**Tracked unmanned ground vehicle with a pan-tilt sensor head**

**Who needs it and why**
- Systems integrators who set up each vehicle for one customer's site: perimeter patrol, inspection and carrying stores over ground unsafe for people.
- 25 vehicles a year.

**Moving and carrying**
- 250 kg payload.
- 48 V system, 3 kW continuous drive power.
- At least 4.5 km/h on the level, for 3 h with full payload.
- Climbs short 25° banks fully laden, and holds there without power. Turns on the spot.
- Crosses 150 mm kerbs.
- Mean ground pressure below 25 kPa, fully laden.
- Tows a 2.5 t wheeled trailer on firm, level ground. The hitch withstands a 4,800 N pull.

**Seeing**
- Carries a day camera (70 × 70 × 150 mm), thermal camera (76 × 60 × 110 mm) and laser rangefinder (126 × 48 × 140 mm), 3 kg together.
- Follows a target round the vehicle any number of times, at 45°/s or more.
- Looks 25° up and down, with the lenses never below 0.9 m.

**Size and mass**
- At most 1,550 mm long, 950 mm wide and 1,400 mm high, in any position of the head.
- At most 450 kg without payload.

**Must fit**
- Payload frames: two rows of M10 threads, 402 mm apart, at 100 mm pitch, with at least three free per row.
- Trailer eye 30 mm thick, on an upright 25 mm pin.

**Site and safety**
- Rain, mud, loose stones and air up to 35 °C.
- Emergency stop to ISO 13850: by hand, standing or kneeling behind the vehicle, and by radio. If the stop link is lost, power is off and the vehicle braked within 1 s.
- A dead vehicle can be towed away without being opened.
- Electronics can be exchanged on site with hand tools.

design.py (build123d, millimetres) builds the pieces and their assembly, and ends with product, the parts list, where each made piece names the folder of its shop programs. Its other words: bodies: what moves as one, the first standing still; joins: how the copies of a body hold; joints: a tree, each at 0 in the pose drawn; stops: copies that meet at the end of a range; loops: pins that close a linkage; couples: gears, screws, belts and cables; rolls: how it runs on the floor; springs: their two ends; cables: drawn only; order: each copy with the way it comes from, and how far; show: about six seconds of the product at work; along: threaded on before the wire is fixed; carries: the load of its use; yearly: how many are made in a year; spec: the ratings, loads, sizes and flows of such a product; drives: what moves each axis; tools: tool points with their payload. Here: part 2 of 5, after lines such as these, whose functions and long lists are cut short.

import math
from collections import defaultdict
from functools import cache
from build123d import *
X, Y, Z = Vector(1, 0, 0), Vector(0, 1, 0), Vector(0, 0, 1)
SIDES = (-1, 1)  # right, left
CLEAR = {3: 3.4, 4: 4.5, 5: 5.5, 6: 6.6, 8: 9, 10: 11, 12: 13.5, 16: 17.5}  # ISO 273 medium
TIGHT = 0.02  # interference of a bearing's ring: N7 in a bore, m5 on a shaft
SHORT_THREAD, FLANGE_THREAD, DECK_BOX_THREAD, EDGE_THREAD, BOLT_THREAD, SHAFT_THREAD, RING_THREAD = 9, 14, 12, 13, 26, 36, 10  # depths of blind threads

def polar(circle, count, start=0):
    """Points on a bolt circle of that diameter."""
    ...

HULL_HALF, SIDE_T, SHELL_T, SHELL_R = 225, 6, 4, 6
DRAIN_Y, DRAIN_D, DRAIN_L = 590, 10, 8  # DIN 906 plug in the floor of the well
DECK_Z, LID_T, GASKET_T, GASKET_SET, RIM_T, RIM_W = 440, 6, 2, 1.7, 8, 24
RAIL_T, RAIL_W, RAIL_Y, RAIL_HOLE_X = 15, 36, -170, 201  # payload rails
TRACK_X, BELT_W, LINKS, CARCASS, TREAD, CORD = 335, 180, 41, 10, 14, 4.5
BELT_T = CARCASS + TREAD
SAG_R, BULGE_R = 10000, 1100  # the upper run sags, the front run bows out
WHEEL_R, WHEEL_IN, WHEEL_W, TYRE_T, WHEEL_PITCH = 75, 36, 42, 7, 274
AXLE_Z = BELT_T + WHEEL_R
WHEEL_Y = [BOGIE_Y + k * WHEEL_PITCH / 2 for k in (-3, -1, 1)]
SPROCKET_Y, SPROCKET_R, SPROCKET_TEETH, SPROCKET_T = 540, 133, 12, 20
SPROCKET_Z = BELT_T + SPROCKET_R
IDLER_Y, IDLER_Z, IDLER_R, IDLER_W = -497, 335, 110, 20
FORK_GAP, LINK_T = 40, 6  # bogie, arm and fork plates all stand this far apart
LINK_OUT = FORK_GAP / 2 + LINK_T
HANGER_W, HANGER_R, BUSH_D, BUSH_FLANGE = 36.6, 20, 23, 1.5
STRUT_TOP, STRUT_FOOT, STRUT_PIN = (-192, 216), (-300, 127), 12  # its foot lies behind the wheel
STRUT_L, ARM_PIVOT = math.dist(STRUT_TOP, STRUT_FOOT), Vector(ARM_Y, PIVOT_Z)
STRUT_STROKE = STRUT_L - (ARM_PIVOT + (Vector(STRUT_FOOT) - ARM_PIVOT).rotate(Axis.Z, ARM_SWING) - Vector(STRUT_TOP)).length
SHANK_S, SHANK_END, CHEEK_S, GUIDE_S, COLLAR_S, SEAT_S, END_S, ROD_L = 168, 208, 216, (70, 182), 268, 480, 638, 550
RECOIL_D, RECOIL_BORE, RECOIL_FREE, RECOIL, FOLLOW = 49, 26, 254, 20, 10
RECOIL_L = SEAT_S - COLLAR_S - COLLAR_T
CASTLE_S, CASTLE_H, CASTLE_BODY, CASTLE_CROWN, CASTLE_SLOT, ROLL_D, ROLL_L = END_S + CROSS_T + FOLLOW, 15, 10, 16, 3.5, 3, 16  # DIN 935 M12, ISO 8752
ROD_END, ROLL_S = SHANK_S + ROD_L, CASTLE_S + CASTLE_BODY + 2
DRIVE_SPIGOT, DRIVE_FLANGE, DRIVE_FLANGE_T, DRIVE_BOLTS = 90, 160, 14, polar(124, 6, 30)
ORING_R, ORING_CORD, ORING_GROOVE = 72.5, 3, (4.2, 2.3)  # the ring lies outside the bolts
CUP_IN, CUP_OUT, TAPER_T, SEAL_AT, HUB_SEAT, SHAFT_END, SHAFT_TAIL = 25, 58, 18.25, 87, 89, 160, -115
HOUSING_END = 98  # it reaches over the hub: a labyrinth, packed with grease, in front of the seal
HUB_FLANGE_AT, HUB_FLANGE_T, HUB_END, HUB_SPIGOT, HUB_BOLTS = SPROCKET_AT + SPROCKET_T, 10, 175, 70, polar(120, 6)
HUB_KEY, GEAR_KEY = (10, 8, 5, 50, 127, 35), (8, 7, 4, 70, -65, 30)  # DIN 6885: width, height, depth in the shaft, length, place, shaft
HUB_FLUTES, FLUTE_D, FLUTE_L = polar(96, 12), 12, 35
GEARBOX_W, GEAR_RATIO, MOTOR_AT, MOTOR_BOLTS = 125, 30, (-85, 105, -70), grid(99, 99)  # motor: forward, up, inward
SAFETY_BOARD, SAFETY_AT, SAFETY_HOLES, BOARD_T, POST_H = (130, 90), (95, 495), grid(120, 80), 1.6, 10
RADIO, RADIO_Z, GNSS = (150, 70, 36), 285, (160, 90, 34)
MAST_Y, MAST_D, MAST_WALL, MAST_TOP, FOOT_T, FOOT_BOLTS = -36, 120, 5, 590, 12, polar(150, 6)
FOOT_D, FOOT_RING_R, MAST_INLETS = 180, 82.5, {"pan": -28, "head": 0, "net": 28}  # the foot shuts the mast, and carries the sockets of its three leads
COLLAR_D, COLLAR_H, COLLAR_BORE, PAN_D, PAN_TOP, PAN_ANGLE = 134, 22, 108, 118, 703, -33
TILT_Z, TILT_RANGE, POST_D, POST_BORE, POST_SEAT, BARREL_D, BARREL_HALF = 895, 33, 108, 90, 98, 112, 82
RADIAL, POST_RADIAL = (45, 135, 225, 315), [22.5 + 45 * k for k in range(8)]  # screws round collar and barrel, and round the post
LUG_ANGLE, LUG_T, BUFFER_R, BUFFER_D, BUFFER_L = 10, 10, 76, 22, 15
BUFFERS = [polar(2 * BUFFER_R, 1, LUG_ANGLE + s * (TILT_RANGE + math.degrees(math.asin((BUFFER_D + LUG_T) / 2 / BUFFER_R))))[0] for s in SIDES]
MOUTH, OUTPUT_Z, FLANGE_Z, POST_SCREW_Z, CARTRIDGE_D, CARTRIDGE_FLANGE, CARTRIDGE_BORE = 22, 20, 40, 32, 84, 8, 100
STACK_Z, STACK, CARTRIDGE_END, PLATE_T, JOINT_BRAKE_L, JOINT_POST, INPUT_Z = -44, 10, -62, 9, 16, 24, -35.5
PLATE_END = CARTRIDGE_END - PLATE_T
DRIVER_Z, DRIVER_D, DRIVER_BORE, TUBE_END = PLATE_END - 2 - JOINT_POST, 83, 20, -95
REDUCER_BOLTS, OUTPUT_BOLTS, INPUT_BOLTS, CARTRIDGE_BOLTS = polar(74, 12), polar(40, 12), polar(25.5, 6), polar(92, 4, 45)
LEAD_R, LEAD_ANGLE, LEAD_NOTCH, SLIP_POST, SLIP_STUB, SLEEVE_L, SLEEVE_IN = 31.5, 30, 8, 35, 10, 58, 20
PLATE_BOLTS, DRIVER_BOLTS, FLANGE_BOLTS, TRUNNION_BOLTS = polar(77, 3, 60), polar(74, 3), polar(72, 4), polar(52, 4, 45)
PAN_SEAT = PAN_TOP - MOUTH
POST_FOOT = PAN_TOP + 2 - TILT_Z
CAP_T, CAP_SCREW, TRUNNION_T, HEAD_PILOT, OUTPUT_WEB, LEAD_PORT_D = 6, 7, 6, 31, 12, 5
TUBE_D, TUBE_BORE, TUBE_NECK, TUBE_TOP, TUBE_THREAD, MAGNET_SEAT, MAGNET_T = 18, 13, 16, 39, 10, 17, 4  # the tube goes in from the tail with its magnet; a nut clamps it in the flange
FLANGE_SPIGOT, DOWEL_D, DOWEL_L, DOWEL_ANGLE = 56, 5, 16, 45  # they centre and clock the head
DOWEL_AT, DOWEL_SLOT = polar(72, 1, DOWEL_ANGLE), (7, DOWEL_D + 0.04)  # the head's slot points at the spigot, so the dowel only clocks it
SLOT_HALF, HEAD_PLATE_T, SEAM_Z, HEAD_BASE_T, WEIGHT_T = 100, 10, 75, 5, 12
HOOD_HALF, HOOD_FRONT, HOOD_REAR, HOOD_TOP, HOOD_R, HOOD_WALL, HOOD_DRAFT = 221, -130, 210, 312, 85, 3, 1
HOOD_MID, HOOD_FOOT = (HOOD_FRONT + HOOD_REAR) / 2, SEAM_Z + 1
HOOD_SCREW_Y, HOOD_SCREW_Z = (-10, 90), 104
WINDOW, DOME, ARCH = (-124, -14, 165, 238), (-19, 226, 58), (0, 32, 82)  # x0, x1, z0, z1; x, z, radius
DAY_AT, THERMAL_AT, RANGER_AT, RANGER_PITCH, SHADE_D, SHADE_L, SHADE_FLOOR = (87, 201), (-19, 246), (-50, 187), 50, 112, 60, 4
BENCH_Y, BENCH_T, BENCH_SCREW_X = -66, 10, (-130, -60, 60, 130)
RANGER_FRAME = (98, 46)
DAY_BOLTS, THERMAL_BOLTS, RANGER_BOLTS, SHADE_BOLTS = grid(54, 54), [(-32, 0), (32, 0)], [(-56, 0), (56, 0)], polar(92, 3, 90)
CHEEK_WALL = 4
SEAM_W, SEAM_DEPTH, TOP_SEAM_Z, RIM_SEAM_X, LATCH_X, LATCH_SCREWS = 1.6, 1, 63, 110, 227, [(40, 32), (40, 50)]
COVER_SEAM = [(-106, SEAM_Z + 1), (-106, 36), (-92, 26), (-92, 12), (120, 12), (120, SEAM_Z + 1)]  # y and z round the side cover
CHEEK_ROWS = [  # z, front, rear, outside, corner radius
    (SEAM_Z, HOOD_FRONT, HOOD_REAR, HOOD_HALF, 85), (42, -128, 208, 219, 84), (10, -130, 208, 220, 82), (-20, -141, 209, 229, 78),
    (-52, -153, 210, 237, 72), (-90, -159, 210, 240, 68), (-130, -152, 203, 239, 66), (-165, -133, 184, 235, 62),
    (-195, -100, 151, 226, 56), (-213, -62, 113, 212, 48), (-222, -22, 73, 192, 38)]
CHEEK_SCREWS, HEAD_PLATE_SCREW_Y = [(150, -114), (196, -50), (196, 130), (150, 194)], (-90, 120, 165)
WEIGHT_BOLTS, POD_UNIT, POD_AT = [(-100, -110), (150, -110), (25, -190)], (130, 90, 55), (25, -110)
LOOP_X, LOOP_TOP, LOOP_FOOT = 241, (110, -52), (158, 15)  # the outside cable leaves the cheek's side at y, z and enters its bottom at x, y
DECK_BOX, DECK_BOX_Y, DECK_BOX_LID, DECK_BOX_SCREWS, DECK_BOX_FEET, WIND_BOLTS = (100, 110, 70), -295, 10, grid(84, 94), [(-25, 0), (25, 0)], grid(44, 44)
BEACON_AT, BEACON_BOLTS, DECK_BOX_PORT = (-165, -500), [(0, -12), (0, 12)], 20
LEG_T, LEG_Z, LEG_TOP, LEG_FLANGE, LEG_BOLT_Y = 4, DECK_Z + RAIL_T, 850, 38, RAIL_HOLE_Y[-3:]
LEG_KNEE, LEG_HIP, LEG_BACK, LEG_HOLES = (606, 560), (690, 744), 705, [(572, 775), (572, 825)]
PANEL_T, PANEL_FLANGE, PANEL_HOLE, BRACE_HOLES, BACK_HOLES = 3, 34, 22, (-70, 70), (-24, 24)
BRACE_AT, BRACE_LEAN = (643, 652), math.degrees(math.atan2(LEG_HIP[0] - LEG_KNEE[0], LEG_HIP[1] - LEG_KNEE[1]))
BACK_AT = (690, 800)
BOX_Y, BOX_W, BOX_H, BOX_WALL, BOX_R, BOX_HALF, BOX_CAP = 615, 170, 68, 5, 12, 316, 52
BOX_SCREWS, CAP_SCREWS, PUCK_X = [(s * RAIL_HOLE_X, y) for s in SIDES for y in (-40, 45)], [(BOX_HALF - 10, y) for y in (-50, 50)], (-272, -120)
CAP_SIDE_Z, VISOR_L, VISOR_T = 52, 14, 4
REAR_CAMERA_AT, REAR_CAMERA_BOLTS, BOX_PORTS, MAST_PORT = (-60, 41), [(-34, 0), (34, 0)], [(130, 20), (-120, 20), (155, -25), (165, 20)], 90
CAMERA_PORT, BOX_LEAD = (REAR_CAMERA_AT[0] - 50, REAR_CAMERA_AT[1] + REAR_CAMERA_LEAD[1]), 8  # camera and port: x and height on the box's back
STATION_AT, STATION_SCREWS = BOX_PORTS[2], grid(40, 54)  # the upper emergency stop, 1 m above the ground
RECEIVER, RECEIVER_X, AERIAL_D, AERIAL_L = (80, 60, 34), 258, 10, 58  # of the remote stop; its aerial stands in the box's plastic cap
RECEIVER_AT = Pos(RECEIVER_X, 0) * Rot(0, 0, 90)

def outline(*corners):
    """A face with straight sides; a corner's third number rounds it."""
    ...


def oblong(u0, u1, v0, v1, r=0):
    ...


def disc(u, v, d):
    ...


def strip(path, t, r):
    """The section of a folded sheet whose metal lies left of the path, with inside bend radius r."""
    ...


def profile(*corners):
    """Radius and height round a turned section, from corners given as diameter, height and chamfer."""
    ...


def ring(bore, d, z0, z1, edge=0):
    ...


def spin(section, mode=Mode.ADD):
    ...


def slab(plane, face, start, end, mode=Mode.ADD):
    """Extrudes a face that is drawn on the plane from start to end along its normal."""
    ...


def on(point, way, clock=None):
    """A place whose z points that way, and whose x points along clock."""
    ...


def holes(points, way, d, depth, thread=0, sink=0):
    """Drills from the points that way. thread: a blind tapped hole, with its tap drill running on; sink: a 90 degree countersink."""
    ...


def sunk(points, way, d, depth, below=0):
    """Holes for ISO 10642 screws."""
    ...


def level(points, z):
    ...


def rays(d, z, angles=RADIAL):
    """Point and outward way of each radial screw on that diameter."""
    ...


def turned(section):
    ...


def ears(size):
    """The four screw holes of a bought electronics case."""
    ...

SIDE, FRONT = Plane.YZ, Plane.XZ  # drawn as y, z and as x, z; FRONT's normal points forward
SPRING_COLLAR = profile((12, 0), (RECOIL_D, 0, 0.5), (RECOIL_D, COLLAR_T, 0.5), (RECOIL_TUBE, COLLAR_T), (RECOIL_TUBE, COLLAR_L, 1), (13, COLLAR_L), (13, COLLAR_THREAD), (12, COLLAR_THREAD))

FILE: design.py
def make_tension_rod():
    with BuildPart() as rod:
        spin(ring(0, 12, SHANK_S, ROD_END, 0.5))
        holes([(-6, 0, ROLL_S)], X, ROLL_D, 12)
    return rod.part


def make_spring_collar():
    return turned(SPRING_COLLAR)


def make_recoil_spring():
    # Drawn as the tube that its coils fill
    return turned(ring(RECOIL_BORE, RECOIL_D, 0, RECOIL_L))


# ---- Track drive
CUP_SEAT, CONE_SEAT = 72 - TIGHT, 35 + TIGHT  # 30207
DRIVE_HOUSING = profile((CUP_SEAT, -10, 1), (DRIVE_SPIGOT - 0.04, -10, 1), (DRIVE_SPIGOT - 0.04, 0), (DRIVE_FLANGE, 0, 1), (DRIVE_FLANGE, DRIVE_FLANGE_T, 1), (92, DRIVE_FLANGE_T), (92, HOUSING_END, 2),
                        (CUP_SEAT, HOUSING_END, 0.8), (CUP_SEAT, CUP_OUT), (64, CUP_OUT), (64, CUP_IN), (CUP_SEAT, CUP_IN))
THREAD_END, THREAD_L = -3, 11  # M35 x 1.5 for the KM7 locknut
SHAFT_SEATS = [(29.98, SHAFT_TAIL, THREAD_END), (CONE_SEAT, THREAD_END + THREAD_L + 1, CUP_OUT + TAPER_T), (50, CUP_OUT + TAPER_T, HUB_SEAT), (34.98, HUB_SEAT, SHAFT_END)]  # gearbox, cones, seal, hub
SPROCKET_HUB = profile((35, HUB_SEAT, 1), (HUB_SPIGOT - 0.04, HUB_SEAT, 1), (HUB_SPIGOT - 0.04, HUB_FLANGE_AT), (144, HUB_FLANGE_AT, 1), (144, HUB_FLANGE_AT + HUB_FLANGE_T, 1), (90, HUB_FLANGE_AT + HUB_FLANGE_T),
                       (90, HUB_END, 2), (58, HUB_END, 1), (58, SHAFT_END + 1), (35, SHAFT_END + 1, 0.5))
KEYWAY_TOP = 20.8  # DIN 6885: 3.3 over the 35 bore


def groove(r):
    """For a face seal of that mean radius, squeezed by 23%."""
    width, depth = ORING_GROOVE
    spin(ring(2 * r - width, 2 * r + width, 0, depth), Mode.SUBTRACT)


def make_drive_housing():
    with BuildPart() as housing:
        spin(DRIVE_HOUSING)
        groove(ORING_R)
        holes(level(DRIVE_BOLTS, 0), Z, CLEAR[10], DRIVE_FLANGE_T)
    return housing.part


def key_outline(key):
    width, _, _, length, place, _ = key
    return oblong(-width / 2, width / 2, place - length / 2, place + length / 2, width / 2)


def drive_shaft_section(stock=0):
    """With that stock on the diameters that are ground."""
    gear, cones, seal, hub = ([(d + stock, start), (d + stock, end)] for d, start, end in SHAFT_SEATS)
    return profile((0, SHAFT_TAIL), (*gear[0], 1), gear[1], (35, THREAD_END, 1.2), (35, THREAD_END + THREAD_L), *cones, (*seal[0], 1.5), (*seal[1], 0.5), hub[0], (*hub[1], 1), (0, SHAFT_END))


def make_drive_shaft():
    with BuildPart() as shaft:
        spin(drive_shaft_section())
        holes([(0, 0, SHAFT_END)], -Z, 16, SHAFT_THREAD, thread=True)
        for key in (HUB_KEY, GEAR_KEY):
            slab(SIDE, key_outline(key), key[5] / 2 - key[2], key[5], Mode.SUBTRACT)
    return shaft.part


def make_sprocket_hub():
    with BuildPart() as hub:
        spin(SPROCKET_HUB)
        slab(Plane.XY, oblong(0, KEYWAY_TOP, -HUB_KEY[0] / 2, HUB_KEY[0] / 2), HUB_SEAT, SHAFT_END + 1, Mode.SUBTRACT)
        holes(level(HUB_BOLTS, HUB_FLANGE_AT), Z, CLEAR[10], HUB_FLANGE_T)
        holes(level(HUB_FLUTES, HUB_END), -Z, FLUTE_D, FLUTE_L)
    return hub.part


def make_sprocket():
    """Twelve teeth for a belt of 72 pitch; the first points along +x."""
    tooth = outline((SPROCKET_R - 6, -19), (SPROCKET_R + 17, -8, 5), (SPROCKET_R + 17, 8, 5), (SPROCKET_R - 6, 19))
    with BuildPart() as sprocket:
        with BuildSketch():
            Circle(SPROCKET_R)
            with PolarLocations(0, SPROCKET_TEETH):
                add(tooth)
            Circle(HUB_SPIGOT / 2, mode=Mode.SUBTRACT)
            with PolarLocations(94, 6, start_angle=30):
                SlotOverall(66, 38, rotation=90, mode=Mode.SUBTRACT)
        extrude(amount=SPROCKET_T)
        holes(level(HUB_BOLTS, 0), Z, 10, SPROCKET_T)
    return sprocket.part


# ---- Mast, pan and tilt
MAST_BORE = MAST_D - 2 * MAST_WALL
MAST_FOOT = ring(0, FOOT_D, 0, FOOT_T, 1)
PAN_FOOT = MAST_TOP + COLLAR_H - PAN_SEAT
COLLAR_SCREW_Z, SHOULDER = 9, -20


def make_mast_foot():
    with BuildPart() as foot:
        spin(MAST_FOOT)
        groove(FOOT_RING_R)
        holes(level(FOOT_BOLTS, 0), Z, 8, FOOT_T)
        holes([(x, 0, 0) for x in MAST_INLETS.values()], Z, 16, FOOT_T)  # M16 x 1.5 sockets
    return foot.part


def make_mast_tube():
    return turned(ring(MAST_BORE, MAST_D, 0, MAST_TOP - DECK_Z - FOOT_T))


def mast_collar_section(stock=0):
    """With that stock in the bore, which is finished after welding."""
    return profile((COLLAR_BORE - stock, 0, 0.5 + stock / 2), (COLLAR_D, 0, 1), (COLLAR_D, COLLAR_H - 5), (124, COLLAR_H), (COLLAR_BORE - stock, COLLAR_H, 0.8 + stock / 2))


def make_mast_collar():
    with BuildPart() as collar:
        spin(mast_collar_section())
        for point, way in rays(COLLAR_D, COLLAR_SCREW_Z):
            sunk([point], -way, 5, 15)
    return collar.part


def cartridge_seat(stock=0):
    mouth, seat = CARTRIDGE_BORE - stock, SEAT_BORE - stock
    return [(mouth, MOUTH, 0.8 + stock / 2), (mouth, -CARTRIDGE_FLANGE), (seat, -CARTRIDGE_FLANGE, 0.5 + stock / 2), (seat, SHOULDER)]


SEAT_BORE, BORING_STOCK, CAP_SEAT = CARTRIDGE_D + 0.1, 0.8, 14
PAN_HOUSING = profile((98, PAN_FOOT - COLLAR_H + 1, 0.5), (COLLAR_BORE - 0.1, PAN_FOOT - COLLAR_H + 1, 0.8), (COLLAR_BORE - 0.1, PAN_FOOT), (PAN_D, PAN_FOOT, 0.5), (PAN_D, MOUTH, 4), *cartridge_seat(), (98, SHOULDER))
BARREL_END = MOUTH - 2 * BARREL_HALF
PAN_PLUGS, PAN_VENT = rays(PAN_D, PAN_FOOT + 10, range(0, 360, 60)), rays(PAN_D, PAN_FOOT + 33, [195])
BARREL_PORT, BARREL_PORT_X, POST_TOP = 30, -28, -23  # the port opens behind the cartridge
POST_SHOULDER, POST_SCREWS = PAN_SEAT + FLANGE_Z - TILT_Z, rays(POST_D + 4, PAN_SEAT + POST_SCREW_Z - TILT_Z, POST_RADIAL)
POST = profile((POST_SEAT, POST_FOOT, 0.8), (POST_D + 4, POST_FOOT, 0.8), (POST_D + 4, POST_FOOT + 16), (POST_D, POST_FOOT + 18), (POST_D, POST_TOP), (POST_BORE, POST_TOP),
               (POST_BORE, POST_SHOULDER), (POST_SEAT, POST_SHOULDER))
BARREL_CAP = profile((47 - TIGHT, -CAP_T, 0.6), (BARREL_D, -CAP_T, 1.5), (BARREL_D, 0), (CARTRIDGE_BORE - 0.06, 0), (CARTRIDGE_BORE - 0.06, 13, 0.8), (41, 13, 3), (41, 12 - CAP_T), (47 - TIGHT, 12 - CAP_T))
TRUNNION_L = SLOT_HALF + HEAD_PLATE_T - BARREL_HALF - CAP_T  # from the plate's outer face to the bearing
TRUNNION = profile((17, -TRUNNION_T, 1), (68, -TRUNNION_T, 1), (68, 0), (HEAD_PILOT - 0.05, 0), (HEAD_PILOT - 0.05, TRUNNION_L, 0.5), (24.97, TRUNNION_L), (24.97, TRUNNION_L + 12, 0.8), (17, TRUNNION_L + 12, 1))
CARTRIDGE = profile((70.05, CARTRIDGE_END, 0.5), (CARTRIDGE_D, CARTRIDGE_END, 0.8), (CARTRIDGE_D, -CARTRIDGE_FLANGE), (CARTRIDGE_BORE - 0.4, -CARTRIDGE_FLANGE, 0.5), (CARTRIDGE_BORE - 0.4, 0, 0.5),
                    (64.02, 0, 0.6), (64.02, -28), (67.6, -30), (67.6, STACK_Z), (70.05, STACK_Z))
ROTOR_END, ROTOR_WEB = PLATE_END - JOINT_BRAKE_L, INPUT_Z - 4
ROTOR_SHAFT = profile((32, ROTOR_END, 0.5), (39.97, ROTOR_END, 0.8), (39.97, STACK_Z + 2), (44, STACK_Z + 2, 0.3), (44, INPUT_Z + 3, 0.5), (32.02, INPUT_Z + 3, 0.5), (32.02, INPUT_Z), (19, INPUT_Z), (19, ROTOR_WEB), (32, ROTOR_WEB))
BEARING_PLATE = profile((48, PLATE_END, 0.3), (CARTRIDGE_D - 0.2, PLATE_END, 0.5), (CARTRIDGE_D - 0.2, CARTRIDGE_END, 0.3), (70, CARTRIDGE_END), (70, CARTRIDGE_END + 2, 0.4), (52 - TIGHT, CARTRIDGE_END + 2, 0.5), (52 - TIGHT, CARTRIDGE_END - 7), (48, CARTRIDGE_END - 7))
LEAD_PORT, BRAKE_LEAD = (polar(2 * r, 1, LEAD_ANGLE)[0] for r in (LEAD_R, LEAD_R + 7))
OUTPUT_FLANGE = profile((66, 12, 0.5), (80, 12, 1.5), (80, MOUTH + 1), (POST_SEAT - 0.1, MOUTH + 1, 0.5), (POST_SEAT - 0.1, FLANGE_Z, 0.8), (FLANGE_SPIGOT - 0.03, FLANGE_Z), (FLANGE_SPIGOT - 0.03, FLANGE_Z + 4, 0.5),
                        (50, FLANGE_Z + 4, 0.5), (50, OUTPUT_Z + OUTPUT_WEB), (TUBE_NECK, OUTPUT_Z + OUTPUT_WEB, 0.3), (TUBE_NECK, OUTPUT_Z + 2, 0.3), (27, OUTPUT_Z + 2), (27, OUTPUT_Z),
                        (54.02, OUTPUT_Z), (54.02, OUTPUT_Z - 0.8), (66, OUTPUT_Z - 0.8))
CABLE_TUBE = profile((TUBE_BORE, TUBE_END), (MAGNET_SEAT, TUBE_END, 0.3), (MAGNET_SEAT, TUBE_END + MAGNET_T), (TUBE_D, TUBE_END + MAGNET_T), (TUBE_D, OUTPUT_Z + 2),
                     (TUBE_NECK - 0.03, OUTPUT_Z + 2), (TUBE_NECK - 0.03, TUBE_TOP, 0.6), (TUBE_BORE, TUBE_TOP))


def make_pan_housing():
    with BuildPart() as housing:
        spin(PAN_HOUSING)
        holes(level(CARTRIDGE_BOLTS, -CARTRIDGE_FLANGE), -Z, 4, -SHOULDER - CARTRIDGE_FLANGE)
        for point, way in rays(COLLAR_BORE, PAN_FOOT - COLLAR_H + COLLAR_SCREW_Z):
            holes([point], -way, 5, 7)
        for screws, d in ((PAN_PLUGS, 4), (PAN_VENT, 5)):
            for point, way in screws:
                holes([point], -way, d, 11)
    return housing.part


def tilt_barrel_section(stock=0):
    """With that stock in the three seats, which are bored after welding."""
    middle = CARTRIDGE_BORE - BORING_STOCK
    step = [] if stock else [(middle, BARREL_END + CAP_SEAT), (CARTRIDGE_BORE, BARREL_END + CAP_SEAT)]
    return profile((CARTRIDGE_BORE - stock, BARREL_END, 0.8 + stock / 2), (BARREL_D, BARREL_END, 0.5), (BARREL_D, MOUTH, 1.5), *cartridge_seat(stock), (middle, SHOULDER), *step)


def make_tilt_barrel():
    with BuildPart() as barrel:
        spin(tilt_barrel_section())
        holes(level(CARTRIDGE_BOLTS, -CARTRIDGE_FLANGE), -Z, 4, -SHOULDER - CARTRIDGE_FLANGE)
        holes([(0, -BARREL_D / 2, MOUTH - BARREL_HALF + BARREL_PORT_X)], Y, BARREL_PORT, 13)  # cable way from the post
        for point, way in rays(BARREL_D, BARREL_END + CAP_SCREW):
            sunk([point], -way, 4, 8)
    return barrel.part


def make_tilt_post():
    with BuildPart() as post:
        spin(POST)
        slab(SIDE, disc(0, 0, BARREL_D), -POST_D, POST_D, Mode.SUBTRACT)  # the saddle
        for point, way in POST_SCREWS:
            sunk([point], -way, 5, 7.5)
    return post.part


def make_tilt_lug():  # x runs along the barrel, and y out from its axis
    root, tip, end = BARREL_D / 2, BUFFER_R + 12, SLOT_HALF - 3
    with BuildPart() as lug:
        slab(Plane.XY, outline((BARREL_HALF - 34, root), (end, root), (end, tip, 4), (BARREL_HALF - 4, tip, 4), (BARREL_HALF - 34, root + 4)), -LUG_T / 2, LUG_T / 2)
    return lug.part


def make_barrel_cap():
    with BuildPart() as cap:
        spin(BARREL_CAP)
        for point, way in rays(CARTRIDGE_BORE, CAP_SCREW):
            holes([point], -way, 4, SHORT_THREAD, thread=True)
    return cap.part


def make_trunnion():
    with BuildPart() as trunnion:
        spin(TRUNNION)
        holes(level(TRUNNION_BOLTS, -TRUNNION_T), Z, CLEAR[5], TRUNNION_T)
    return trunnion.part


def make_joint_cartridge():
    with BuildPart() as cartridge:
        spin(CARTRIDGE)
        holes(level(REDUCER_BOLTS, 0), -Z, 3, SHORT_THREAD, thread=True)
        holes(level(CARTRIDGE_BOLTS, 0), -Z, CLEAR[4], CARTRIDGE_FLANGE)
        holes(level(PLATE_BOLTS, CARTRIDGE_END), Z, 3, SHORT_THREAD, thread=True)
    return cartridge.part


def make_rotor_shaft():
    with BuildPart() as shaft:
        spin(ROTOR_SHAFT)
        holes(level(INPUT_BOLTS, INPUT_Z), -Z, CLEAR[3], INPUT_Z - ROTOR_WEB)
    return shaft.part


def make_bearing_plate():
    with BuildPart() as plate:
        spin(BEARING_PLATE)
        holes(level(PLATE_BOLTS, PLATE_END), Z, CLEAR[3], PLATE_T)
        holes(level(DRIVER_BOLTS, PLATE_END), Z, 3, PLATE_T)
        holes([(*LEAD_PORT, PLATE_END)], Z, LEAD_PORT_D, PLATE_T + 2)
    return plate.part


def make_output_flange():
    with BuildPart() as flange:
        spin(OUTPUT_FLANGE)
        holes(level(OUTPUT_BOLTS, OUTPUT_Z + OUTPUT_WEB), -Z, CLEAR[3], OUTPUT_WEB)
        holes(level(FLANGE_BOLTS, FLANGE_Z), -Z, 5, FLANGE_THREAD, thread=True)
        holes(level(DOWEL_AT, FLANGE_Z), -Z, DOWEL_D, DOWEL_L / 2)
        add(on((*DOWEL_AT[0], FLANGE_Z - DOWEL_L / 2), -Z) * Solid.make_cone(DOWEL_D / 2, 0, 0.3 * DOWEL_D), mode=Mode.SUBTRACT)  # the drill's point
        for point, way in rays(POST_SEAT, POST_SCREW_Z, POST_RADIAL):
            holes([point], -way, 5, FLANGE_THREAD, thread=True)
    return flange.part


def make_cable_tube():
    return turned(CABLE_TUBE)


def make_driver_board():
    with BuildPart() as board:
        spin(ring(DRIVER_BORE, DRIVER_D, 0, BOARD_T))
        holes(level(DRIVER_BOLTS, 0), Z, 3.2, BOARD_T)
        slab(Plane.XY.rotated((0, 0, -LEAD_ANGLE)), oblong(LEAD_R - LEAD_NOTCH / 2, DRIVER_D, -LEAD_NOTCH / 2, LEAD_NOTCH / 2, LEAD_NOTCH / 2), 0, BOARD_T, Mode.SUBTRACT)  # for the motor's and the brake's lead
    return board.part


# ---- Head
def hood_body(inset, foot):
    """The hood's outer shape, or with an inset the room inside it."""
    shrink = inset - (HOOD_FOOT - foot) * math.tan(math.radians(HOOD_DRAFT))
    with BuildPart() as body:
        with BuildSketch(Plane.XY.offset(foot)):
            add(oblong(shrink - HOOD_HALF, HOOD_HALF - shrink, HOOD_FRONT + shrink, HOOD_REAR - shrink, HOOD_R + 5 - shrink))
        extrude(amount=HOOD_TOP - inset - foot, taper=HOOD_DRAFT)
        fillet(body.edges().group_by(Axis.Z)[-1], HOOD_R - 5 - inset)
    return body.part


def hood_openings():
    """The sensor window and the arch that clears the post, seen square to the hood's front."""
    with BuildSketch() as openings, Locations((0, -HOOD_FRONT * math.tan(math.radians(HOOD_DRAFT)))):
        add(oblong(*WINDOW, 4))
        for x, z, r in (DOME, (*DAY_AT, SHADE_D / 2 + 1.5), ARCH):
            add(disc(x, z, 2 * r))
    return openings.sketch


def hood_screws(inset=0):
    """Point and outward way of each screw in the hood's sides."""
    lean = math.radians(HOOD_DRAFT)
    ways = [Vector(s * math.cos(lean), 0, math.sin(lean)) for s in SIDES]
    return [(Vector(s * (HOOD_HALF - (HOOD_SCREW_Z - HOOD_FOOT) * math.tan(lean)), y, HOOD_SCREW_Z) - way * inset, way) for s, way in zip(SIDES, ways) for y in HOOD_SCREW_Y]


def make_hood():
    outer, room, openings = hood_body(0, HOOD_FOOT), hood_body(HOOD_WALL, HOOD_FOOT - 1), hood_openings()
    with BuildPart() as hood:
        add(outer)
        add(room, mode=Mode.SUBTRACT)
        slab(FRONT.rotated((HOOD_DRAFT, 0, 0)), openings, 40, 10 - HOOD_FRONT, Mode.SUBTRACT)
        for point, way in hood_screws():
            holes([point], -way, CLEAR[5], HOOD_WALL + 1)
    return hood.part


def cheek_rows(wall):
    """The cheek's sections, moved in by the wall along the normal of its side view."""
    rows = []
    for k, (z, front, rear, out, r) in enumerate(CHEEK_ROWS):
        above, below = CHEEK_ROWS[max(k - 1, 0)], CHEEK_ROWS[min(k + 1, len(CHEEK_ROWS) - 1)]
        lean = math.atan2(below[1] - above[1], above[0] - below[0]) if k else 0
        rows.append((z + wall * math.sin(lean), front + wall * math.cos(lean), rear - wall * math.cos(lean), out - wall * max(math.cos(lean), 0.7), r - wall * math.cos(lean)))
    return rows


@cache
def cheek_body(wall, s):
    inner = SLOT_HALF - bool(wall)
    return Solid.make_loft([(Pos(0, 0, z) * outline((s * inner, front), (s * out, front, r), (s * out, rear, r), (s * inner, rear))).outer_wire() for z, front, rear, out, r in cheek_rows(wall)])


def cheek_seams(s):
    """The seams of the rim band, the top band and the side cover, which are one piece with the cheek"""
    with BuildPart() as seams:
        slab(SIDE, oblong(-200, 250, -250, SEAM_Z + 1), s * RIM_SEAM_X, s * (RIM_SEAM_X + SEAM_W))
        slab(Plane.XY, oblong(s * RIM_SEAM_X, s * 260, -200, 250), TOP_SEAM_Z, TOP_SEAM_Z + SEAM_W)
        slab(SIDE, strip(COVER_SEAM, SEAM_W, 2), s * 170, s * 260)
        add(cheek_body(SEAM_DEPTH, s), mode=Mode.SUBTRACT)
        split(bisect_by=Plane.XY.offset(SEAM_Z - 1), keep=Keep.BOTTOM)
    return seams.part


def cheek(s):
    bottom, outer, room = CHEEK_ROWS[-1][0], cheek_body(0, s), cheek_body(CHEEK_WALL, s)
    room, seams = room - Pos(0, 0, SEAM_Z) * Box(600, 600, 24), cheek_seams(s)
    with BuildPart() as shell:
        add(outer)
        add(seams, mode=Mode.SUBTRACT)
        add(room, mode=Mode.SUBTRACT)
        slab(Plane.XY, oblong(s * 60, s * 186, -102, 182, 46), SEAM_Z - 14, SEAM_Z + 1, Mode.SUBTRACT)
        slab(Plane.XY, oblong(s * 60, s * (SLOT_HALF + HEAD_PLATE_T + 1), -102, 182), SEAM_Z - 14, SEAM_Z + 1, Mode.SUBTRACT)
        holes([(s * x, y, SEAM_Z) for x, y in CHEEK_SCREWS], -Z, 6, 10)  # M5 heat-set inserts
        slab(SIDE, oblong(10, 70, 22, 60, 6), s * (LATCH_X - 10), s * LATCH_X)
        holes([(s * LATCH_X, y, z) for y, z in LATCH_SCREWS], X * -s, 5, 9)  # M4 heat-set inserts
        slab(Plane.XY, disc(s * LOOP_FOOT[0], LOOP_FOOT[1], 24), bottom + 1, bottom + 10)
        holes([(s * LOOP_FOOT[0], LOOP_FOOT[1], bottom)], Z, 12.4, 10)
        for x in (125, 150, 175):  # vents
            slab(Plane.XY, oblong(s * x - 7, s * x + 7, -88, -80, 3), bottom, bottom + 30, Mode.SUBTRACT)
        if s > 0:
            slab(SIDE, disc(*LOOP_TOP, 24), LOOP_X - 11, LOOP_X)
            holes([(LOOP_X, *LOOP_TOP)], -X, 12.4, 12)
    return shell.part


def make_right_cheek():
    return cheek(-1)


def make_left_cheek():
    return cheek(1)


def pod_outline(gap, top):
    """The side view of the cheek's lower part, that gap inside its skin."""
    rows = [row for row in cheek_rows(gap) if row[0] < top - 12]
    return [(row[1], row[0], 40) for row in rows] + [(row[2], row[0], 40) for row in rows[::-1]]


def head_plate(*bores):
    """bores: the places and the diameter of each set of holes that is its own."""
    with BuildPart() as plate:
        slab(SIDE, outline((-100, SEAM_Z), (-100, 61), (-122, 61, 3), *pod_outline(CHEEK_WALL + 2, 30), (202, 61, 3), (180, 61), (180, SEAM_Z)), -HEAD_PLATE_T / 2, HEAD_PLATE_T / 2)
        start = -HEAD_PLATE_T / 2
        for places, d in (*bores, (WEIGHT_BOLTS, 6)):
            holes([(start, u, v) for u, v in places], X, d, HEAD_PLATE_T)
        holes([(start, POD_AT[0] + u, POD_AT[1] + v) for u, v in ears(POD_UNIT)], X, 4, HEAD_PLATE_T)
        holes([(0, y, SEAM_Z) for y in HEAD_PLATE_SCREW_Y], -Z, 5, EDGE_THREAD, thread=True)
    return plate.part


def dowel_slot():
    along, across = (size / 2 for size in DOWEL_SLOT)
    return Pos(*DOWEL_AT[0]) * Rot(0, 0, DOWEL_ANGLE) * oblong(-along, along, -across, across, across)


def driven_blank():
    return head_plate(([(0, 0)], FLANGE_SPIGOT), (FLANGE_BOLTS, CLEAR[5]), (BUFFERS, 8))


def make_driven_plate():
    blank = driven_blank()
    with BuildPart() as plate:
        add(blank)
        slab(SIDE, dowel_slot(), -HEAD_PLATE_T / 2, HEAD_PLATE_T / 2, Mode.SUBTRACT)
    return plate.part


def make_idle_plate():
    return head_plate(([(0, 0)], HEAD_PILOT), (TRUNNION_BOLTS, 5))


def make_head_weight():
    lower = pod_outline(10, -55)
    with BuildPart() as weight:
        slab(SIDE, outline((lower[0][0] + 5, -58, 5), *lower, (lower[-1][0], -58, 5)), -WEIGHT_T / 2, WEIGHT_T / 2)
        slab(SIDE, oblong(-70, 120, -165, -85, 30), -WEIGHT_T / 2, WEIGHT_T / 2, Mode.SUBTRACT)
        holes([(-WEIGHT_T / 2, u, v) for u, v in WEIGHT_BOLTS], X, CLEAR[6], WEIGHT_T)
    return weight.part


HEAD_PORT = (150, 40, 44)  # cable ways up from the cheeks: x, y, diameter


def make_head_base():
    top, lean = HOOD_SCREW_Z + 14, math.tan(math.radians(HOOD_DRAFT))
    low, high = (HOOD_HALF - HOOD_WALL - (z - HOOD_FOOT) * lean for z in (SEAM_Z, top))
    half = [(40, -100, 20), (75, -125, 10), (HOOD_HALF - 17, -125, 75), (HOOD_HALF - 17, 205, 75)]
    y0, y1 = HOOD_SCREW_Y[0] - 20, HOOD_SCREW_Y[1] + 10
    with BuildPart() as base:
        slab(Plane.XY, outline(*half, *[(-x, y, r) for x, y, r in half[::-1]]), SEAM_Z, SEAM_Z + HEAD_BASE_T)
        slab(FRONT, strip([(-high, top), (-low, SEAM_Z), (low, SEAM_Z), (high, top)], HEAD_BASE_T, 7), -y1, -y0)
        for point, way in hood_screws(HOOD_WALL):
            holes([point], -way, 5, HEAD_BASE_T + 0.5)
        through = [(s * x, y) for s in SIDES for x, y in CHEEK_SCREWS + [(SLOT_HALF + HEAD_PLATE_T / 2, y) for y in HEAD_PLATE_SCREW_Y]]
        holes(level(through, SEAM_Z), Z, CLEAR[5], HEAD_BASE_T)
        sunk([(x, BENCH_Y + BENCH_T / 2, SEAM_Z) for x in BENCH_SCREW_X], Z, 5, HEAD_BASE_T)
        holes([(s * HEAD_PORT[0], HEAD_PORT[1], SEAM_Z) for s in SIDES], Z, HEAD_PORT[2], HEAD_BASE_T)
    return base.part


def bench_spots(at, bolts):
    return [(at[0] + u, BENCH_Y, at[1] + v) for u, v in bolts]


def ranger_frame(gap=0):
    w, h = (size / 2 + gap for size in RANGER_FRAME)
    return oblong(-w, w, -h, h, 3)


def make_optical_bench():
    foot = SEAM_Z + HEAD_BASE_T
    with BuildPart() as bench:
        slab(FRONT, outline((-165, foot), (165, foot), (165, 292, 60), (-165, 292, 60)), -BENCH_Y - BENCH_T, -BENCH_Y)
        holes(bench_spots(DAY_AT, [(0, 0)]) + bench_spots(THERMAL_AT, [(0, 0)]), Y, 47, BENCH_T)
        slab(FRONT, Pos(*RANGER_AT) * ranger_frame(0.3), -BENCH_Y - BENCH_T, -BENCH_Y, Mode.SUBTRACT)
        sunk(bench_spots(DAY_AT, DAY_BOLTS) + bench_spots(THERMAL_AT, THERMAL_BOLTS) + bench_spots(RANGER_AT, RANGER_BOLTS), Y, 4, BENCH_T)
        holes(bench_spots(DAY_AT, SHADE_BOLTS), Y, 4, BENCH_T)
        holes([(x, BENCH_Y + BENCH_T / 2, foot) for x in BENCH_SCREW_X], Z, 5, EDGE_THREAD, thread=True)
    return bench.part


LENS_SHADE = profile((48, 0, 0.5), (SHADE_D, 0, 0.5), (SHADE_D, SHADE_L, 1), (SHADE_D - 8, SHADE_L, 1), (SHADE_D - 8, SHADE_FLOOR), (48, SHADE_FLOOR, 1))


def make_lens_shade():
    with BuildPart() as shade:
        spin(LENS_SHADE)
        holes(level(SHADE_BOLTS, 0), Z, CLEAR[4], SHADE_FLOOR)
    return shade.part


# ---- Deck box and rear frame
DECK_BOX_FLOOR = 5


def deck_box_room():
    w, d, _ = DECK_BOX
    x, y = w / 2 - 4, d / 2 - 4
    quarter = [(x, y - 15, 10), (x - 15, y - 15, 4), (x - 15, y, 10)]
    half = quarter + [(-u, v, r) for u, v, r in quarter[::-1]]
    return outline(*half, *[(-u, -v, r) for u, v, r in half])


def deck_box_outline():
    w, d, _ = DECK_BOX
    return oblong(-w / 2, w / 2, -d / 2, d / 2, 6)


def make_deck_box():
    h = DECK_BOX[2]
    with BuildPart() as box:
        slab(Plane.XY, deck_box_outline(), 0, h)
        slab(Plane.XY, deck_box_room(), DECK_BOX_FLOOR, h, Mode.SUBTRACT)
        holes(level(DECK_BOX_SCREWS, h), -Z, 4, DECK_BOX_THREAD, thread=True)
        holes(level(DECK_BOX_FEET, 0), Z, CLEAR[4], DECK_BOX_FLOOR)
        holes([(0, 0, 0)], Z, DECK_BOX_PORT, DECK_BOX_FLOOR)
    return box.part


def make_deck_box_lid():
    w, d, _ = DECK_BOX
    with BuildPart() as lid:
        slab(Plane.XY, oblong(-w / 2 - 1, w / 2 + 1, -d / 2 - 1, d / 2 + 1, 7), 0, DECK_BOX_LID)
        sunk(level(DECK_BOX_SCREWS, DECK_BOX_LID), -Z, 4, DECK_BOX_LID)
        holes(level(WIND_BOLTS, 0), Z, 4, DECK_BOX_LID)
        holes([(0, 0, 0)], Z, DECK_BOX_PORT, DECK_BOX_LID)
    return lid.part


BRACE, BACK = Pos(0, *BRACE_AT) * Rot(-BRACE_LEAN, 0, 0), Pos(0, *BACK_AT)

PANEL_HALF = HULL_HALF - LEG_T


def panel_screws(s, x):
    return [(place * Pos(s * x, -PANEL_HOLE, z)).position for place, heights in ((BRACE, BRACE_HOLES), (BACK, BACK_HOLES)) for z in heights]


def make_left_leg():
    inner = HULL_HALF - LEG_FLANGE
    with BuildPart() as leg:
        slab(FRONT, strip([(inner, LEG_Z), (HULL_HALF, LEG_Z), (HULL_HALF, LEG_TOP), (inner, LEG_TOP)], LEG_T, 6), -LEG_BACK, -265)
        slab(SIDE, outline((265, LEG_Z), (591, LEG_Z), (591, LEG_Z + 14), LEG_KNEE, (*LEG_HIP, 60), (LEG_BACK, LEG_TOP - 14), (LEG_BACK, LEG_TOP), (539, LEG_TOP), (539, LEG_TOP - 14),
                           (520, 735, 150), (393, 500, 10), (265, 500, 10)), inner, HULL_HALF, Mode.INTERSECT)
        holes([(HULL_HALF, 539, 498)], -X, 34, LEG_T)
        holes([(HULL_HALF, y, z) for y, z in LEG_HOLES], -X, CLEAR[6], LEG_T)
        holes(panel_screws(1, HULL_HALF), -X, CLEAR[5], LEG_T)
        holes([(RAIL_HOLE_X, y, LEG_Z) for y in LEG_BOLT_Y], Z, CLEAR[10], LEG_T)
        holes([(x, BOX_Y + y, LEG_TOP) for x, y in BOX_SCREWS if x > 0], -Z, CLEAR[5], LEG_T)
    return leg.part


def make_right_leg():
    left = make_left_leg()
    with BuildPart() as leg:
        add(mirror(left, Plane.YZ, mode=Mode.PRIVATE))
    return leg.part


def panel(half_height, heights, added=(), cut=()):
    """A sheet across the rear frame with a flange turned forward along each leg."""
    with BuildPart() as sheet:
        slab(Plane.XY, strip([(PANEL_HALF, -PANEL_FLANGE), (PANEL_HALF, 0), (-PANEL_HALF, 0), (-PANEL_HALF, -PANEL_FLANGE)], PANEL_T, 4), -half_height, half_height)
        for faces, mode in ((added, Mode.ADD), (cut, Mode.SUBTRACT)):
            for face in faces:
                slab(FRONT, face, 0, PANEL_T, mode)
        for s in SIDES:
            holes([(s * PANEL_HALF, -PANEL_HOLE, z) for z in heights], X * -s, CLEAR[5], PANEL_T)
    return sheet.part


def make_cross_brace():
    notches = [outline((-196, s * 103), (0, s * 18, 60), (196, s * 103)) for s in SIDES]
    windows = [outline((s * 52, 0, 5), (s * 198, -62, 6), (s * 198, 62, 6)) for s in SIDES]
    return panel(100, BRACE_HOLES, cut=notches + windows)


def make_back_panel():
    lobe = outline((-72, -30), (-72, -112, 50), (72, -112, 50), (72, -30))
    return panel(42, BACK_HOLES, [lobe], [face for s in SIDES for face in (disc(s * 136, 22, 22), outline((s * 76, -43), (s * 76, 2, 8), (s * 150, -18, 8), (s * 150, -43)))])


def box_section(inset):
    return oblong(inset - BOX_W / 2, BOX_W / 2 - inset, inset, BOX_H - inset, max(BOX_R - inset, 2))


BACK_TAPPED = [(REAR_CAMERA_AT[0] + u, BOX_W / 2, REAR_CAMERA_AT[1] + v) for u, v in REAR_CAMERA_BOLTS]
RECEIVER_SCREWS = [tuple((RECEIVER_AT * Pos(u, v)).position)[:2] for u, v in ears(RECEIVER)]
BOX_CLEARED = ears(GNSS) + RECEIVER_SCREWS + [(s * x, y) for s in SIDES for x, y in CAP_SCREWS]
BOX_TOP_LEADS, STATION_HOLES = level([(x, 0) for x in PUCK_X] + [STATION_AT], BOX_H), [(STATION_AT[0] + u, STATION_AT[1] + v, BOX_H) for u, v in STATION_SCREWS]


def cap_side_screws(inset, ends=(1,)):
    """Point and outward way of the screws that hold a cap through the box's front and back."""
    return [(Vector(end * CAP_SCREWS[0][0], s * (BOX_W / 2 - inset), CAP_SIDE_Z), Y * s) for end in ends for s in SIDES]


def make_radio_box():
    with BuildPart() as box:
        slab(SIDE, box_section(0), -BOX_HALF, BOX_HALF)
        slab(SIDE, box_section(BOX_WALL), -BOX_HALF, BOX_HALF, Mode.SUBTRACT)
        holes(level(BOX_SCREWS, 0), Z, 5, BOX_WALL)
        holes(BACK_TAPPED, -Y, 5, BOX_WALL)
        holes(level(BOX_CLEARED, 0), Z, CLEAR[4], BOX_WALL)
        holes(level(BOX_PORTS, 0), Z, 16, BOX_WALL)  # M16 x 1.5 glands
        holes([(CAMERA_PORT[0], BOX_W / 2, CAMERA_PORT[1])], -Y, BOX_LEAD, BOX_WALL)
        holes(BOX_TOP_LEADS, -Z, BOX_LEAD, BOX_WALL)
        holes(STATION_HOLES, -Z, 4, BOX_WALL)
        for point, way in cap_side_screws(0, SIDES):
            holes([point], -way, CLEAR[4], BOX_WALL)
    return box.part


BOX_SOCKETS = [(-45, 24), (0, 36), (45, 36)]


def make_box_cap():
    end = BOX_HALF + BOX_CAP
    with BuildPart() as cap:
        slab(SIDE, box_section(-1), BOX_HALF, end)
        chamfer(cap.faces().sort_by(Axis.X)[-1].edges(), 8)
        slab(SIDE, box_section(-3), BOX_HALF, BOX_HALF + 8)  # the band at its seam
        slab(SIDE, box_section(BOX_WALL + 0.25), BOX_HALF - 20, BOX_HALF)
        slab(SIDE, oblong(9 - BOX_W / 2, BOX_W / 2 - 9, 16, BOX_H - 9, 6), BOX_HALF - 20, BOX_HALF + 2, Mode.SUBTRACT)
        slab(SIDE, box_section(4), BOX_HALF + 4, end - 6, Mode.SUBTRACT)
        slab(SIDE, oblong(9 - BOX_W / 2, BOX_W / 2 - 9, 16, BOX_H - 9, 6), BOX_HALF, BOX_HALF + 4, Mode.SUBTRACT)
        holes(level(CAP_SCREWS, BOX_WALL + 0.25), Z, 5, 9)  # M4 heat-set inserts
        for point, way in cap_side_screws(BOX_WALL + 0.25):
            slab(FRONT, oblong(BOX_HALF - 20, BOX_HALF, CAP_SIDE_Z - 7, BOX_H - 9), -point.Y + 2 * way.Y, -point.Y + 11 * way.Y)
            holes([point], -way, 5, 9)
        slab(SIDE, oblong(14 - BOX_W / 2, BOX_W / 2 - 14, BOX_H - 8 - VISOR_T, BOX_H - 8, 1), end, end + VISOR_L)  # the visor over its sockets
        holes([(end, y, z) for y, z in BOX_SOCKETS], -X, 12.4, 6)
    return cap.part


# ---- Bought: the rubber track
def meeting(a, ra, b, rb):
    """The point ra from a and rb from b, right of the line from a to b."""
    d = (b - a).length
    along, way = (ra * ra - rb * rb + d * d) / (2 * d), (b - a) / d
    return a + way * along - Z.cross(way) * math.sqrt(ra * ra - along * along)


@cache
def belt_runs():
    """The belt's inner face after its straight lower run: centre, radius (negative where it sags), and the outward way's first angle and its turn."""
    sprocket, idler, wheel = Vector(SPROCKET_Y, SPROCKET_Z), Vector(IDLER_Y, IDLER_Z), Vector(WHEEL_Y[0], AXLE_Z)
    sag, bulge = meeting(sprocket, SAG_R + SPROCKET_R, idler, SAG_R + IDLER_R), meeting(wheel, BULGE_R - WHEEL_R, idler, BULGE_R - IDLER_R)
    angles = [-math.pi / 2, *(math.atan2(v.Y, v.X) % (2 * math.pi) for v in (sag - sprocket, sag - idler, idler - bulge, wheel - bulge)), 1.5 * math.pi]
    circles = [(sprocket, SPROCKET_R), (sag, -SAG_R), (idler, IDLER_R), (bulge, BULGE_R), (wheel, WHEEL_R)]
    return [(centre, r, a, b - a) for (centre, r), a, b in zip(circles, angles, angles[1:])]


BELT_L = SPROCKET_Y - WHEEL_Y[0] + sum((r + CORD) * turn for _, r, _, turn in belt_runs())


def on_belt(s, h):
    """y and z at s along the cord from the sprocket's bottom, h outside the inner face."""
    s %= BELT_L
    for centre, r, start, turn in belt_runs():
        if s <= (r + CORD) * turn:
            a = start + s / (r + CORD)
            return centre.X + (r + h) * math.cos(a), centre.Y + (r + h) * math.sin(a)
        s -= (r + CORD) * turn
    return WHEEL_Y[0] + s, BELT_T - h


def belt_loop(h):
    arcs = [Edge.make_three_point_arc(*(centre + Vector(math.cos(a), math.sin(a)) * (r + h) for a in (start, start + turn / 2, start + turn))) for centre, r, start, turn in belt_runs()]
    return Face(Wire([*arcs, Edge.make_line((WHEEL_Y[0], BELT_T - h), (SPROCKET_Y, BELT_T - h))]))


def belt_block(at, foot, half, slope, stations):
    """A stiff lug, horn or hole at that place, of that half length at its foot, with sloping flanks, through sections: x, shift along the belt, the tip's height."""
    out = Vector(0, *on_belt(at, 1)) - Vector(0, *on_belt(at, 0))
    along = X.cross(out)
    sections = [[Vector(x, *on_belt(at + shift, CARCASS)) + along * d + out * (h - CARCASS) for d, h in ((-half, foot), (half, foot), (half - slope * abs(tip - foot), tip), (slope * abs(tip - foot) - half, tip))]
                for x, shift, tip in stations]
    flanks = [[a[k - 1], a[k], b[k], b[k - 1]] for a, b in zip(sections, sections[1:]) for k in range(4)]
    return Solid(Shell([Face(Wire.make_polygon(corners)) for corners in (sections[0], *flanks, sections[-1])]))


def make_belt():
    link, half = BELT_L / LINKS, BELT_W / 2
    first = (SPROCKET_R + CORD) * math.pi / 2  # a drive hole lies on the sprocket's rearmost tooth
    with BuildPart() as belt:
        slab(SIDE, belt_loop(CARCASS), -half, half)
        slab(SIDE, belt_loop(0), -half, half, Mode.SUBTRACT)
        blocks, slots = [], []
        for at in (first + k * link for k in range(LINKS)):
            slots.append(belt_block(at, -5, 20, 0.29, [(s * 12, 0, CARCASS + 2) for s in SIDES]))
            for s in SIDES:
                blocks.append(belt_block(at + link / 2 + s * link / 4 - 21, 4, 20, 0.35, [(s * 13, 21, BELT_T), (s * 40, 9, BELT_T), (s * (half - 1), -21, BELT_T - 6)]))
                blocks.append(belt_block(at + link / 2, 4, 14, 0.25, [(s * 14, 0, -25), (s * 24, 0, -25), (s * 33, 0, -6)]))
        add(blocks)
        add(slots, mode=Mode.SUBTRACT)
        split(bisect_by=Plane.XY)  # the ground flattens the lugs
    return belt.part


# ---- Bought: fasteners, bearings and seals
HEXAGON = {3: 5.5, 4: 7, 5: 8, 6: 10, 8: 13, 10: 16, 12: 18, 16: 24}  # across flats
CAP_HEAD = {3: (5.5, 2.5), 4: (7, 3), 5: (8.5, 4), 6: (10, 5), 8: (13, 6), 10: (16, 8)}  # head diameter, key
BUTTON_HEAD = {4: (7.6, 2.2), 5: (9.5, 2.75), 6: (10.5, 3.3)}
BOLT_HEAD = {8: 5.3, 10: 6.4, 12: 7.5, 16: 10}


def hexagon(flats):
    return outline(*polar(flats / math.cos(math.pi / 6), 6))


def shank(d, length):
    return [(0, -length), (d, -length, 0.1 * d)]


def make_cap_screw(d, length):
    head, key = CAP_HEAD[d]
    with BuildPart() as screw:
        spin(profile(*shank(d, length), (d, 0), (head, 0), (head, d, 0.1 * d), (0, d)))
        slab(Plane.XY, hexagon(key), 0.45 * d, d, Mode.SUBTRACT)
    return screw.part


def make_button_screw(d, length):
    head, high = BUTTON_HEAD[d]
    with BuildPart() as screw:
        spin(profile(*shank(d, length), (d, 0), (head, 0), (head, 0.15 * high), (0.85 * head, 0.55 * high), (0.5 * head, high), (0, high)))
        slab(Plane.XY, hexagon(0.62 * d), 0.35 * high, high, Mode.SUBTRACT)
    return screw.part


def make_sunk_screw(d, length):
    with BuildPart() as screw:
        spin(profile(*shank(d, length), (d, -0.62 * d), (2.24 * d, 0), (0, 0)))
        slab(Plane.XY, hexagon(0.62 * d), -0.42 * d, 0, Mode.SUBTRACT)
    return screw.part


def make_bolt(d, length):
    with BuildPart() as bolt:
        spin(profile(*shank(d, length), (d, 0), (0, 0)))
        slab(Plane.XY, hexagon(HEXAGON[d]), 0, BOLT_HEAD[d])
    return bolt.part


def make_nut(d, high, flats=None):
    with BuildPart() as nut:
        slab(Plane.XY, hexagon(flats or HEXAGON[d]), 0, high)
        holes([(0, 0, 0)], Z, d, high)
    return nut.part


def make_castle_nut():
    with BuildPart() as nut:
        slab(Plane.XY, hexagon(HEXAGON[12]), 0, CASTLE_BODY)
        spin(ring(0, CASTLE_CROWN, CASTLE_BODY, CASTLE_H))
        with Locations((0, 0, CASTLE_BODY)), PolarLocations(CASTLE_CROWN / 2, 6, start_angle=30):
            Box(CASTLE_CROWN / 2, CASTLE_SLOT, CASTLE_H, align=(Align.CENTER, Align.CENTER, Align.MIN), mode=Mode.SUBTRACT)
        holes([(0, 0, 0)], Z, 12, CASTLE_H)
    return nut.part


def make_roll_pin():  # drawn as it sits in its hole
    with BuildPart() as pin:
        spin(profile((ROLL_D - 1.2, -ROLL_L), (ROLL_D, -ROLL_L, 0.3), (ROLL_D, 0, 0.3), (ROLL_D - 1.2, 0)))
        slab(Plane.XY, oblong(-0.2, 0.2, -ROLL_D, 0), -ROLL_L, 0, Mode.SUBTRACT)
    return pin.part


def make_drain_plug():  # its taper thread is drawn parallel
    with BuildPart() as plug:
        spin(ring(0, DRAIN_D, -DRAIN_L, 0, 0.6))
        slab(Plane.XY, hexagon(5), -4, 0, Mode.SUBTRACT)
    return plug.part


def make_ring(bore, d, high):
    return turned(ring(bore, d, 0, high))


def make_rod(d, length):
    return turned(ring(0, d, -length, 0))


def make_insert(d, length):
    return turned(ring(d, d + 1, -length, 0))


def make_standoff(length):
    with BuildPart() as post:
        slab(Plane.XY, hexagon(HEXAGON[3]), 0, length)
        spin(profile(*shank(3, 6), (3, 0), (0, 0)))
        holes([(0, 0, length)], -Z, 3, 7)
    return post.part


def make_outer_ring(bore, d, wide):
    return turned(profile((bore + 0.34 * (d - bore), 0), (d, 0, 0.3), (d, wide, 0.3), (bore + 0.34 * (d - bore), wide)))


def make_inner_ring(bore, d, wide):
    return turned(ring(bore, bore + 0.32 * (d - bore), 0, wide))


def make_taper_cup():  # 30207: 35 x 72 x 18.25
    return turned(profile((58, 0), (72, 0, 1), (72, 15), (65.4, 15)))


def make_taper_cone():
    return turned(profile((35, 1.25), (48, 1.25), (48, 2.5), (59.1, 2.5), (65.2, 15), (52, 16.5), (52, TAPER_T), (35, TAPER_T, 1)))


def make_shaft_seal(bore, d, wide):
    return turned(profile((bore, 0), (d, 0, 0.5), (d, wide, 0.5), (d - 4, wide), (d - 4, 2), (bore + 5, 2), (bore + 5, wide - 1), (bore + 2, wide - 1), (bore, wide - 2.5), (bore + 2, 2), (bore, 1)))


def make_o_ring(r):
    with BuildPart() as seal:
        Torus(r, ORING_CORD / 2)
    return seal.part


def make_pivot_bush():
    return turned(profile((20.05, -BUSH_FLANGE), (30, -BUSH_FLANGE), (30, 0), (BUSH_D + TIGHT, 0), (BUSH_D + TIGHT, 15, 0.5), (20.05, 15)))


PIN_D, PIN_L, PIN_GRIP = STRUT_PIN + 0.03, 57, 2 * LINK_OUT + 0.5  # r6
CIRCLIP_T, CIRCLIP_LUG, CIRCLIP_BACK, CIRCLIP_HOLE, CIRCLIP_LUG_W, CIRCLIP_GAP, CIRCLIP_GROOVE = 1, 3.3, 1.8, 1.7, 3.4, 3.3, 11.5  # DIN 471 12 x 1


def make_strut_pin():
    groove = (-PIN_GRIP - CIRCLIP_T - 0.1, -PIN_GRIP)
    with BuildPart() as pin:
        spin(profile((0, -PIN_L), (PIN_D, -PIN_L, 1), (PIN_D, groove[0]), (CIRCLIP_GROOVE, groove[0]), (CIRCLIP_GROOVE, groove[1]), (PIN_D, groove[1]),
                     (PIN_D, 0), (20, 0), (20, 4, 1.6), (0, 4)))
    return pin.part


def make_circlip():
    inner, across = CIRCLIP_GROOVE / 2, (CIRCLIP_GAP + CIRCLIP_LUG_W) / 2
    down = math.sqrt((inner + CIRCLIP_LUG - CIRCLIP_HOLE) ** 2 - across**2)
    with BuildPart() as clip:
        with BuildSketch() as flat:
            with Locations((0, 0.2 * CIRCLIP_BACK)):
                Circle(inner + 0.8 * CIRCLIP_BACK)  # off centre: the ring thins towards its lugs
            with Locations([(s * across, -0.6 * inner) for s in SIDES]):
                Rectangle(CIRCLIP_LUG_W, inner + CIRCLIP_LUG, align=(Align.CENTER, Align.MAX))
            Circle(inner + CIRCLIP_LUG, mode=Mode.INTERSECT)
            Circle(inner, mode=Mode.SUBTRACT)
            Rectangle(CIRCLIP_GAP, inner + 2 * CIRCLIP_LUG, align=(Align.CENTER, Align.MAX), mode=Mode.SUBTRACT)
            fillet(flat.vertices(), 0.15 * CIRCLIP_BACK)
            with Locations([(s * across, -down) for s in SIDES]):
                Circle(CIRCLIP_HOLE / 2, mode=Mode.SUBTRACT)
        extrude(amount=CIRCLIP_T)
    return clip.part


def make_locknut():  # KM7
    with BuildPart() as nut:
        spin(profile((35, 0), (52, 0, 0.5), (52, 6), (44, 8), (35, 8)))
        with PolarLocations(26, 4):
            Box(4, 5, 20, mode=Mode.SUBTRACT)
    return nut.part


def make_key(key):
    with BuildPart() as piece:
        slab(SIDE, key_outline(key), key[5] / 2 - key[2], key[5] / 2 - key[2] + key[1])
    return piece.part


# ---- Bought: suspension strut, along z from its upper eye
def strut_eye(z):
    slab(SIDE, disc(0, z, 22), 0.2 - FORK_GAP / 2, FORK_GAP / 2 - 0.2)
    holes([(-FORK_GAP / 2, 0, z)], X, STRUT_PIN + 0.1, FORK_GAP)


# Its spring: 8.5 chrome-silicon wire, peened and preset, 46 outside, 8.5 coils, 150 N/mm; 2.1 kN as fitted, 5.4 kN where the body meets the bump rubber
STRUT_SEATS, STRUT_TIP, STRUT_BUMP, STRUT_COIL = (16, round(STRUT_L) - 22), 60, 10, (29, 46)


def make_strut_body():
    mouth, floor = STRUT_SEATS[1] - STRUT_BUMP - STRUT_STROKE, STRUT_TIP - round(STRUT_STROKE) - 4
    with BuildPart() as body:
        spin(profile((0, 5), (16, 5), (16, STRUT_SEATS[0] - 6), (39, STRUT_SEATS[0] - 4), (39, STRUT_SEATS[0]), (28, STRUT_SEATS[0]), (28, mouth), (10.1, mouth), (10.1, floor), (0, floor)))
        strut_eye(0)
    return body.part


def make_strut_rod():  # with its bump rubber, as one piece
    seat = STRUT_SEATS[1]
    with BuildPart() as rod:
        spin(profile((0, STRUT_TIP), (10, STRUT_TIP), (10, seat - STRUT_BUMP), (28, seat - STRUT_BUMP, 2), (28, seat), (39, seat), (39, seat + 4), (16, seat + 6), (16, STRUT_L - 5), (0, STRUT_L - 5)))
        strut_eye(STRUT_L)
    return rod.part


def make_strut_spring():  # drawn as the tube that its coils fill
    return turned(ring(*STRUT_COIL, 0, STRUT_SEATS[1] - STRUT_SEATS[0]))


# ---- Bought: track drive. The gearbox's z is its output; x points rearward and y up on the left side, down on the right
def make_gearbox(s):
    ahead, up, inward = MOTOR_AT
    with BuildPart() as case:
        slab(Plane.XY, outline((ahead, s * 45), (-72, s * 20), (-72, -s * 72, 68), (72, -s * 72, 68), (72, s * 90, 40), (30, s * (up + 60), 20), (ahead, s * (up + 60))), -SIDE_T - GEARBOX_W, -SIDE_T)
        holes([(0, 0, -SIDE_T)], -Z, DRIVE_SPIGOT, 6)
        holes([(0, 0, -SIDE_T)], -Z, 45.4, GEARBOX_W - 3)
        holes(level(DRIVE_BOLTS, -SIDE_T), -Z, 10, 20)
        holes([(ahead, s * up, inward)], X, 80, 4)
        holes([(ahead, s * up, inward)], X, 32.4, 90)
        spin(ring(0, 121, inward - 10.1, inward + 10.1), Mode.SUBTRACT)
        holes([(-9.1, s * up, inward)], X, 90.4, 18.2)
        holes([(ahead, s * up + u, inward + v) for u, v in MOTOR_BOLTS], X, 8, 18)
    return case.part


def make_gearbox_output():
    with BuildPart() as sleeve:
        spin(ring(30, 45, -SIDE_T - GEARBOX_W + 4, -SIDE_T - 7, 0.5))
        spin(ring(40, 120, MOTOR_AT[2] - 10, MOTOR_AT[2] + 10))
        slab(Plane.XY, oblong(0, 18.3, -4, 4), -SIDE_T - GEARBOX_W, 0, Mode.SUBTRACT)
    return sleeve.part


def d_shaft(d):
    """The section of a shaft with one flat."""
    return disc(0, 0, d) & oblong(-d, 0.42 * d, -d, d)


def make_gearbox_input():  # z as the motor's
    with BuildPart() as sleeve:
        spin(ring(0, 32, MOTOR_AT[0], -5))
        spin(ring(0, 89.4, MOTOR_AT[0] - 9, MOTOR_AT[0] + 9))
        slab(Plane.XY, d_shaft(19.02), -46, -5, Mode.SUBTRACT)
    return sleeve.part
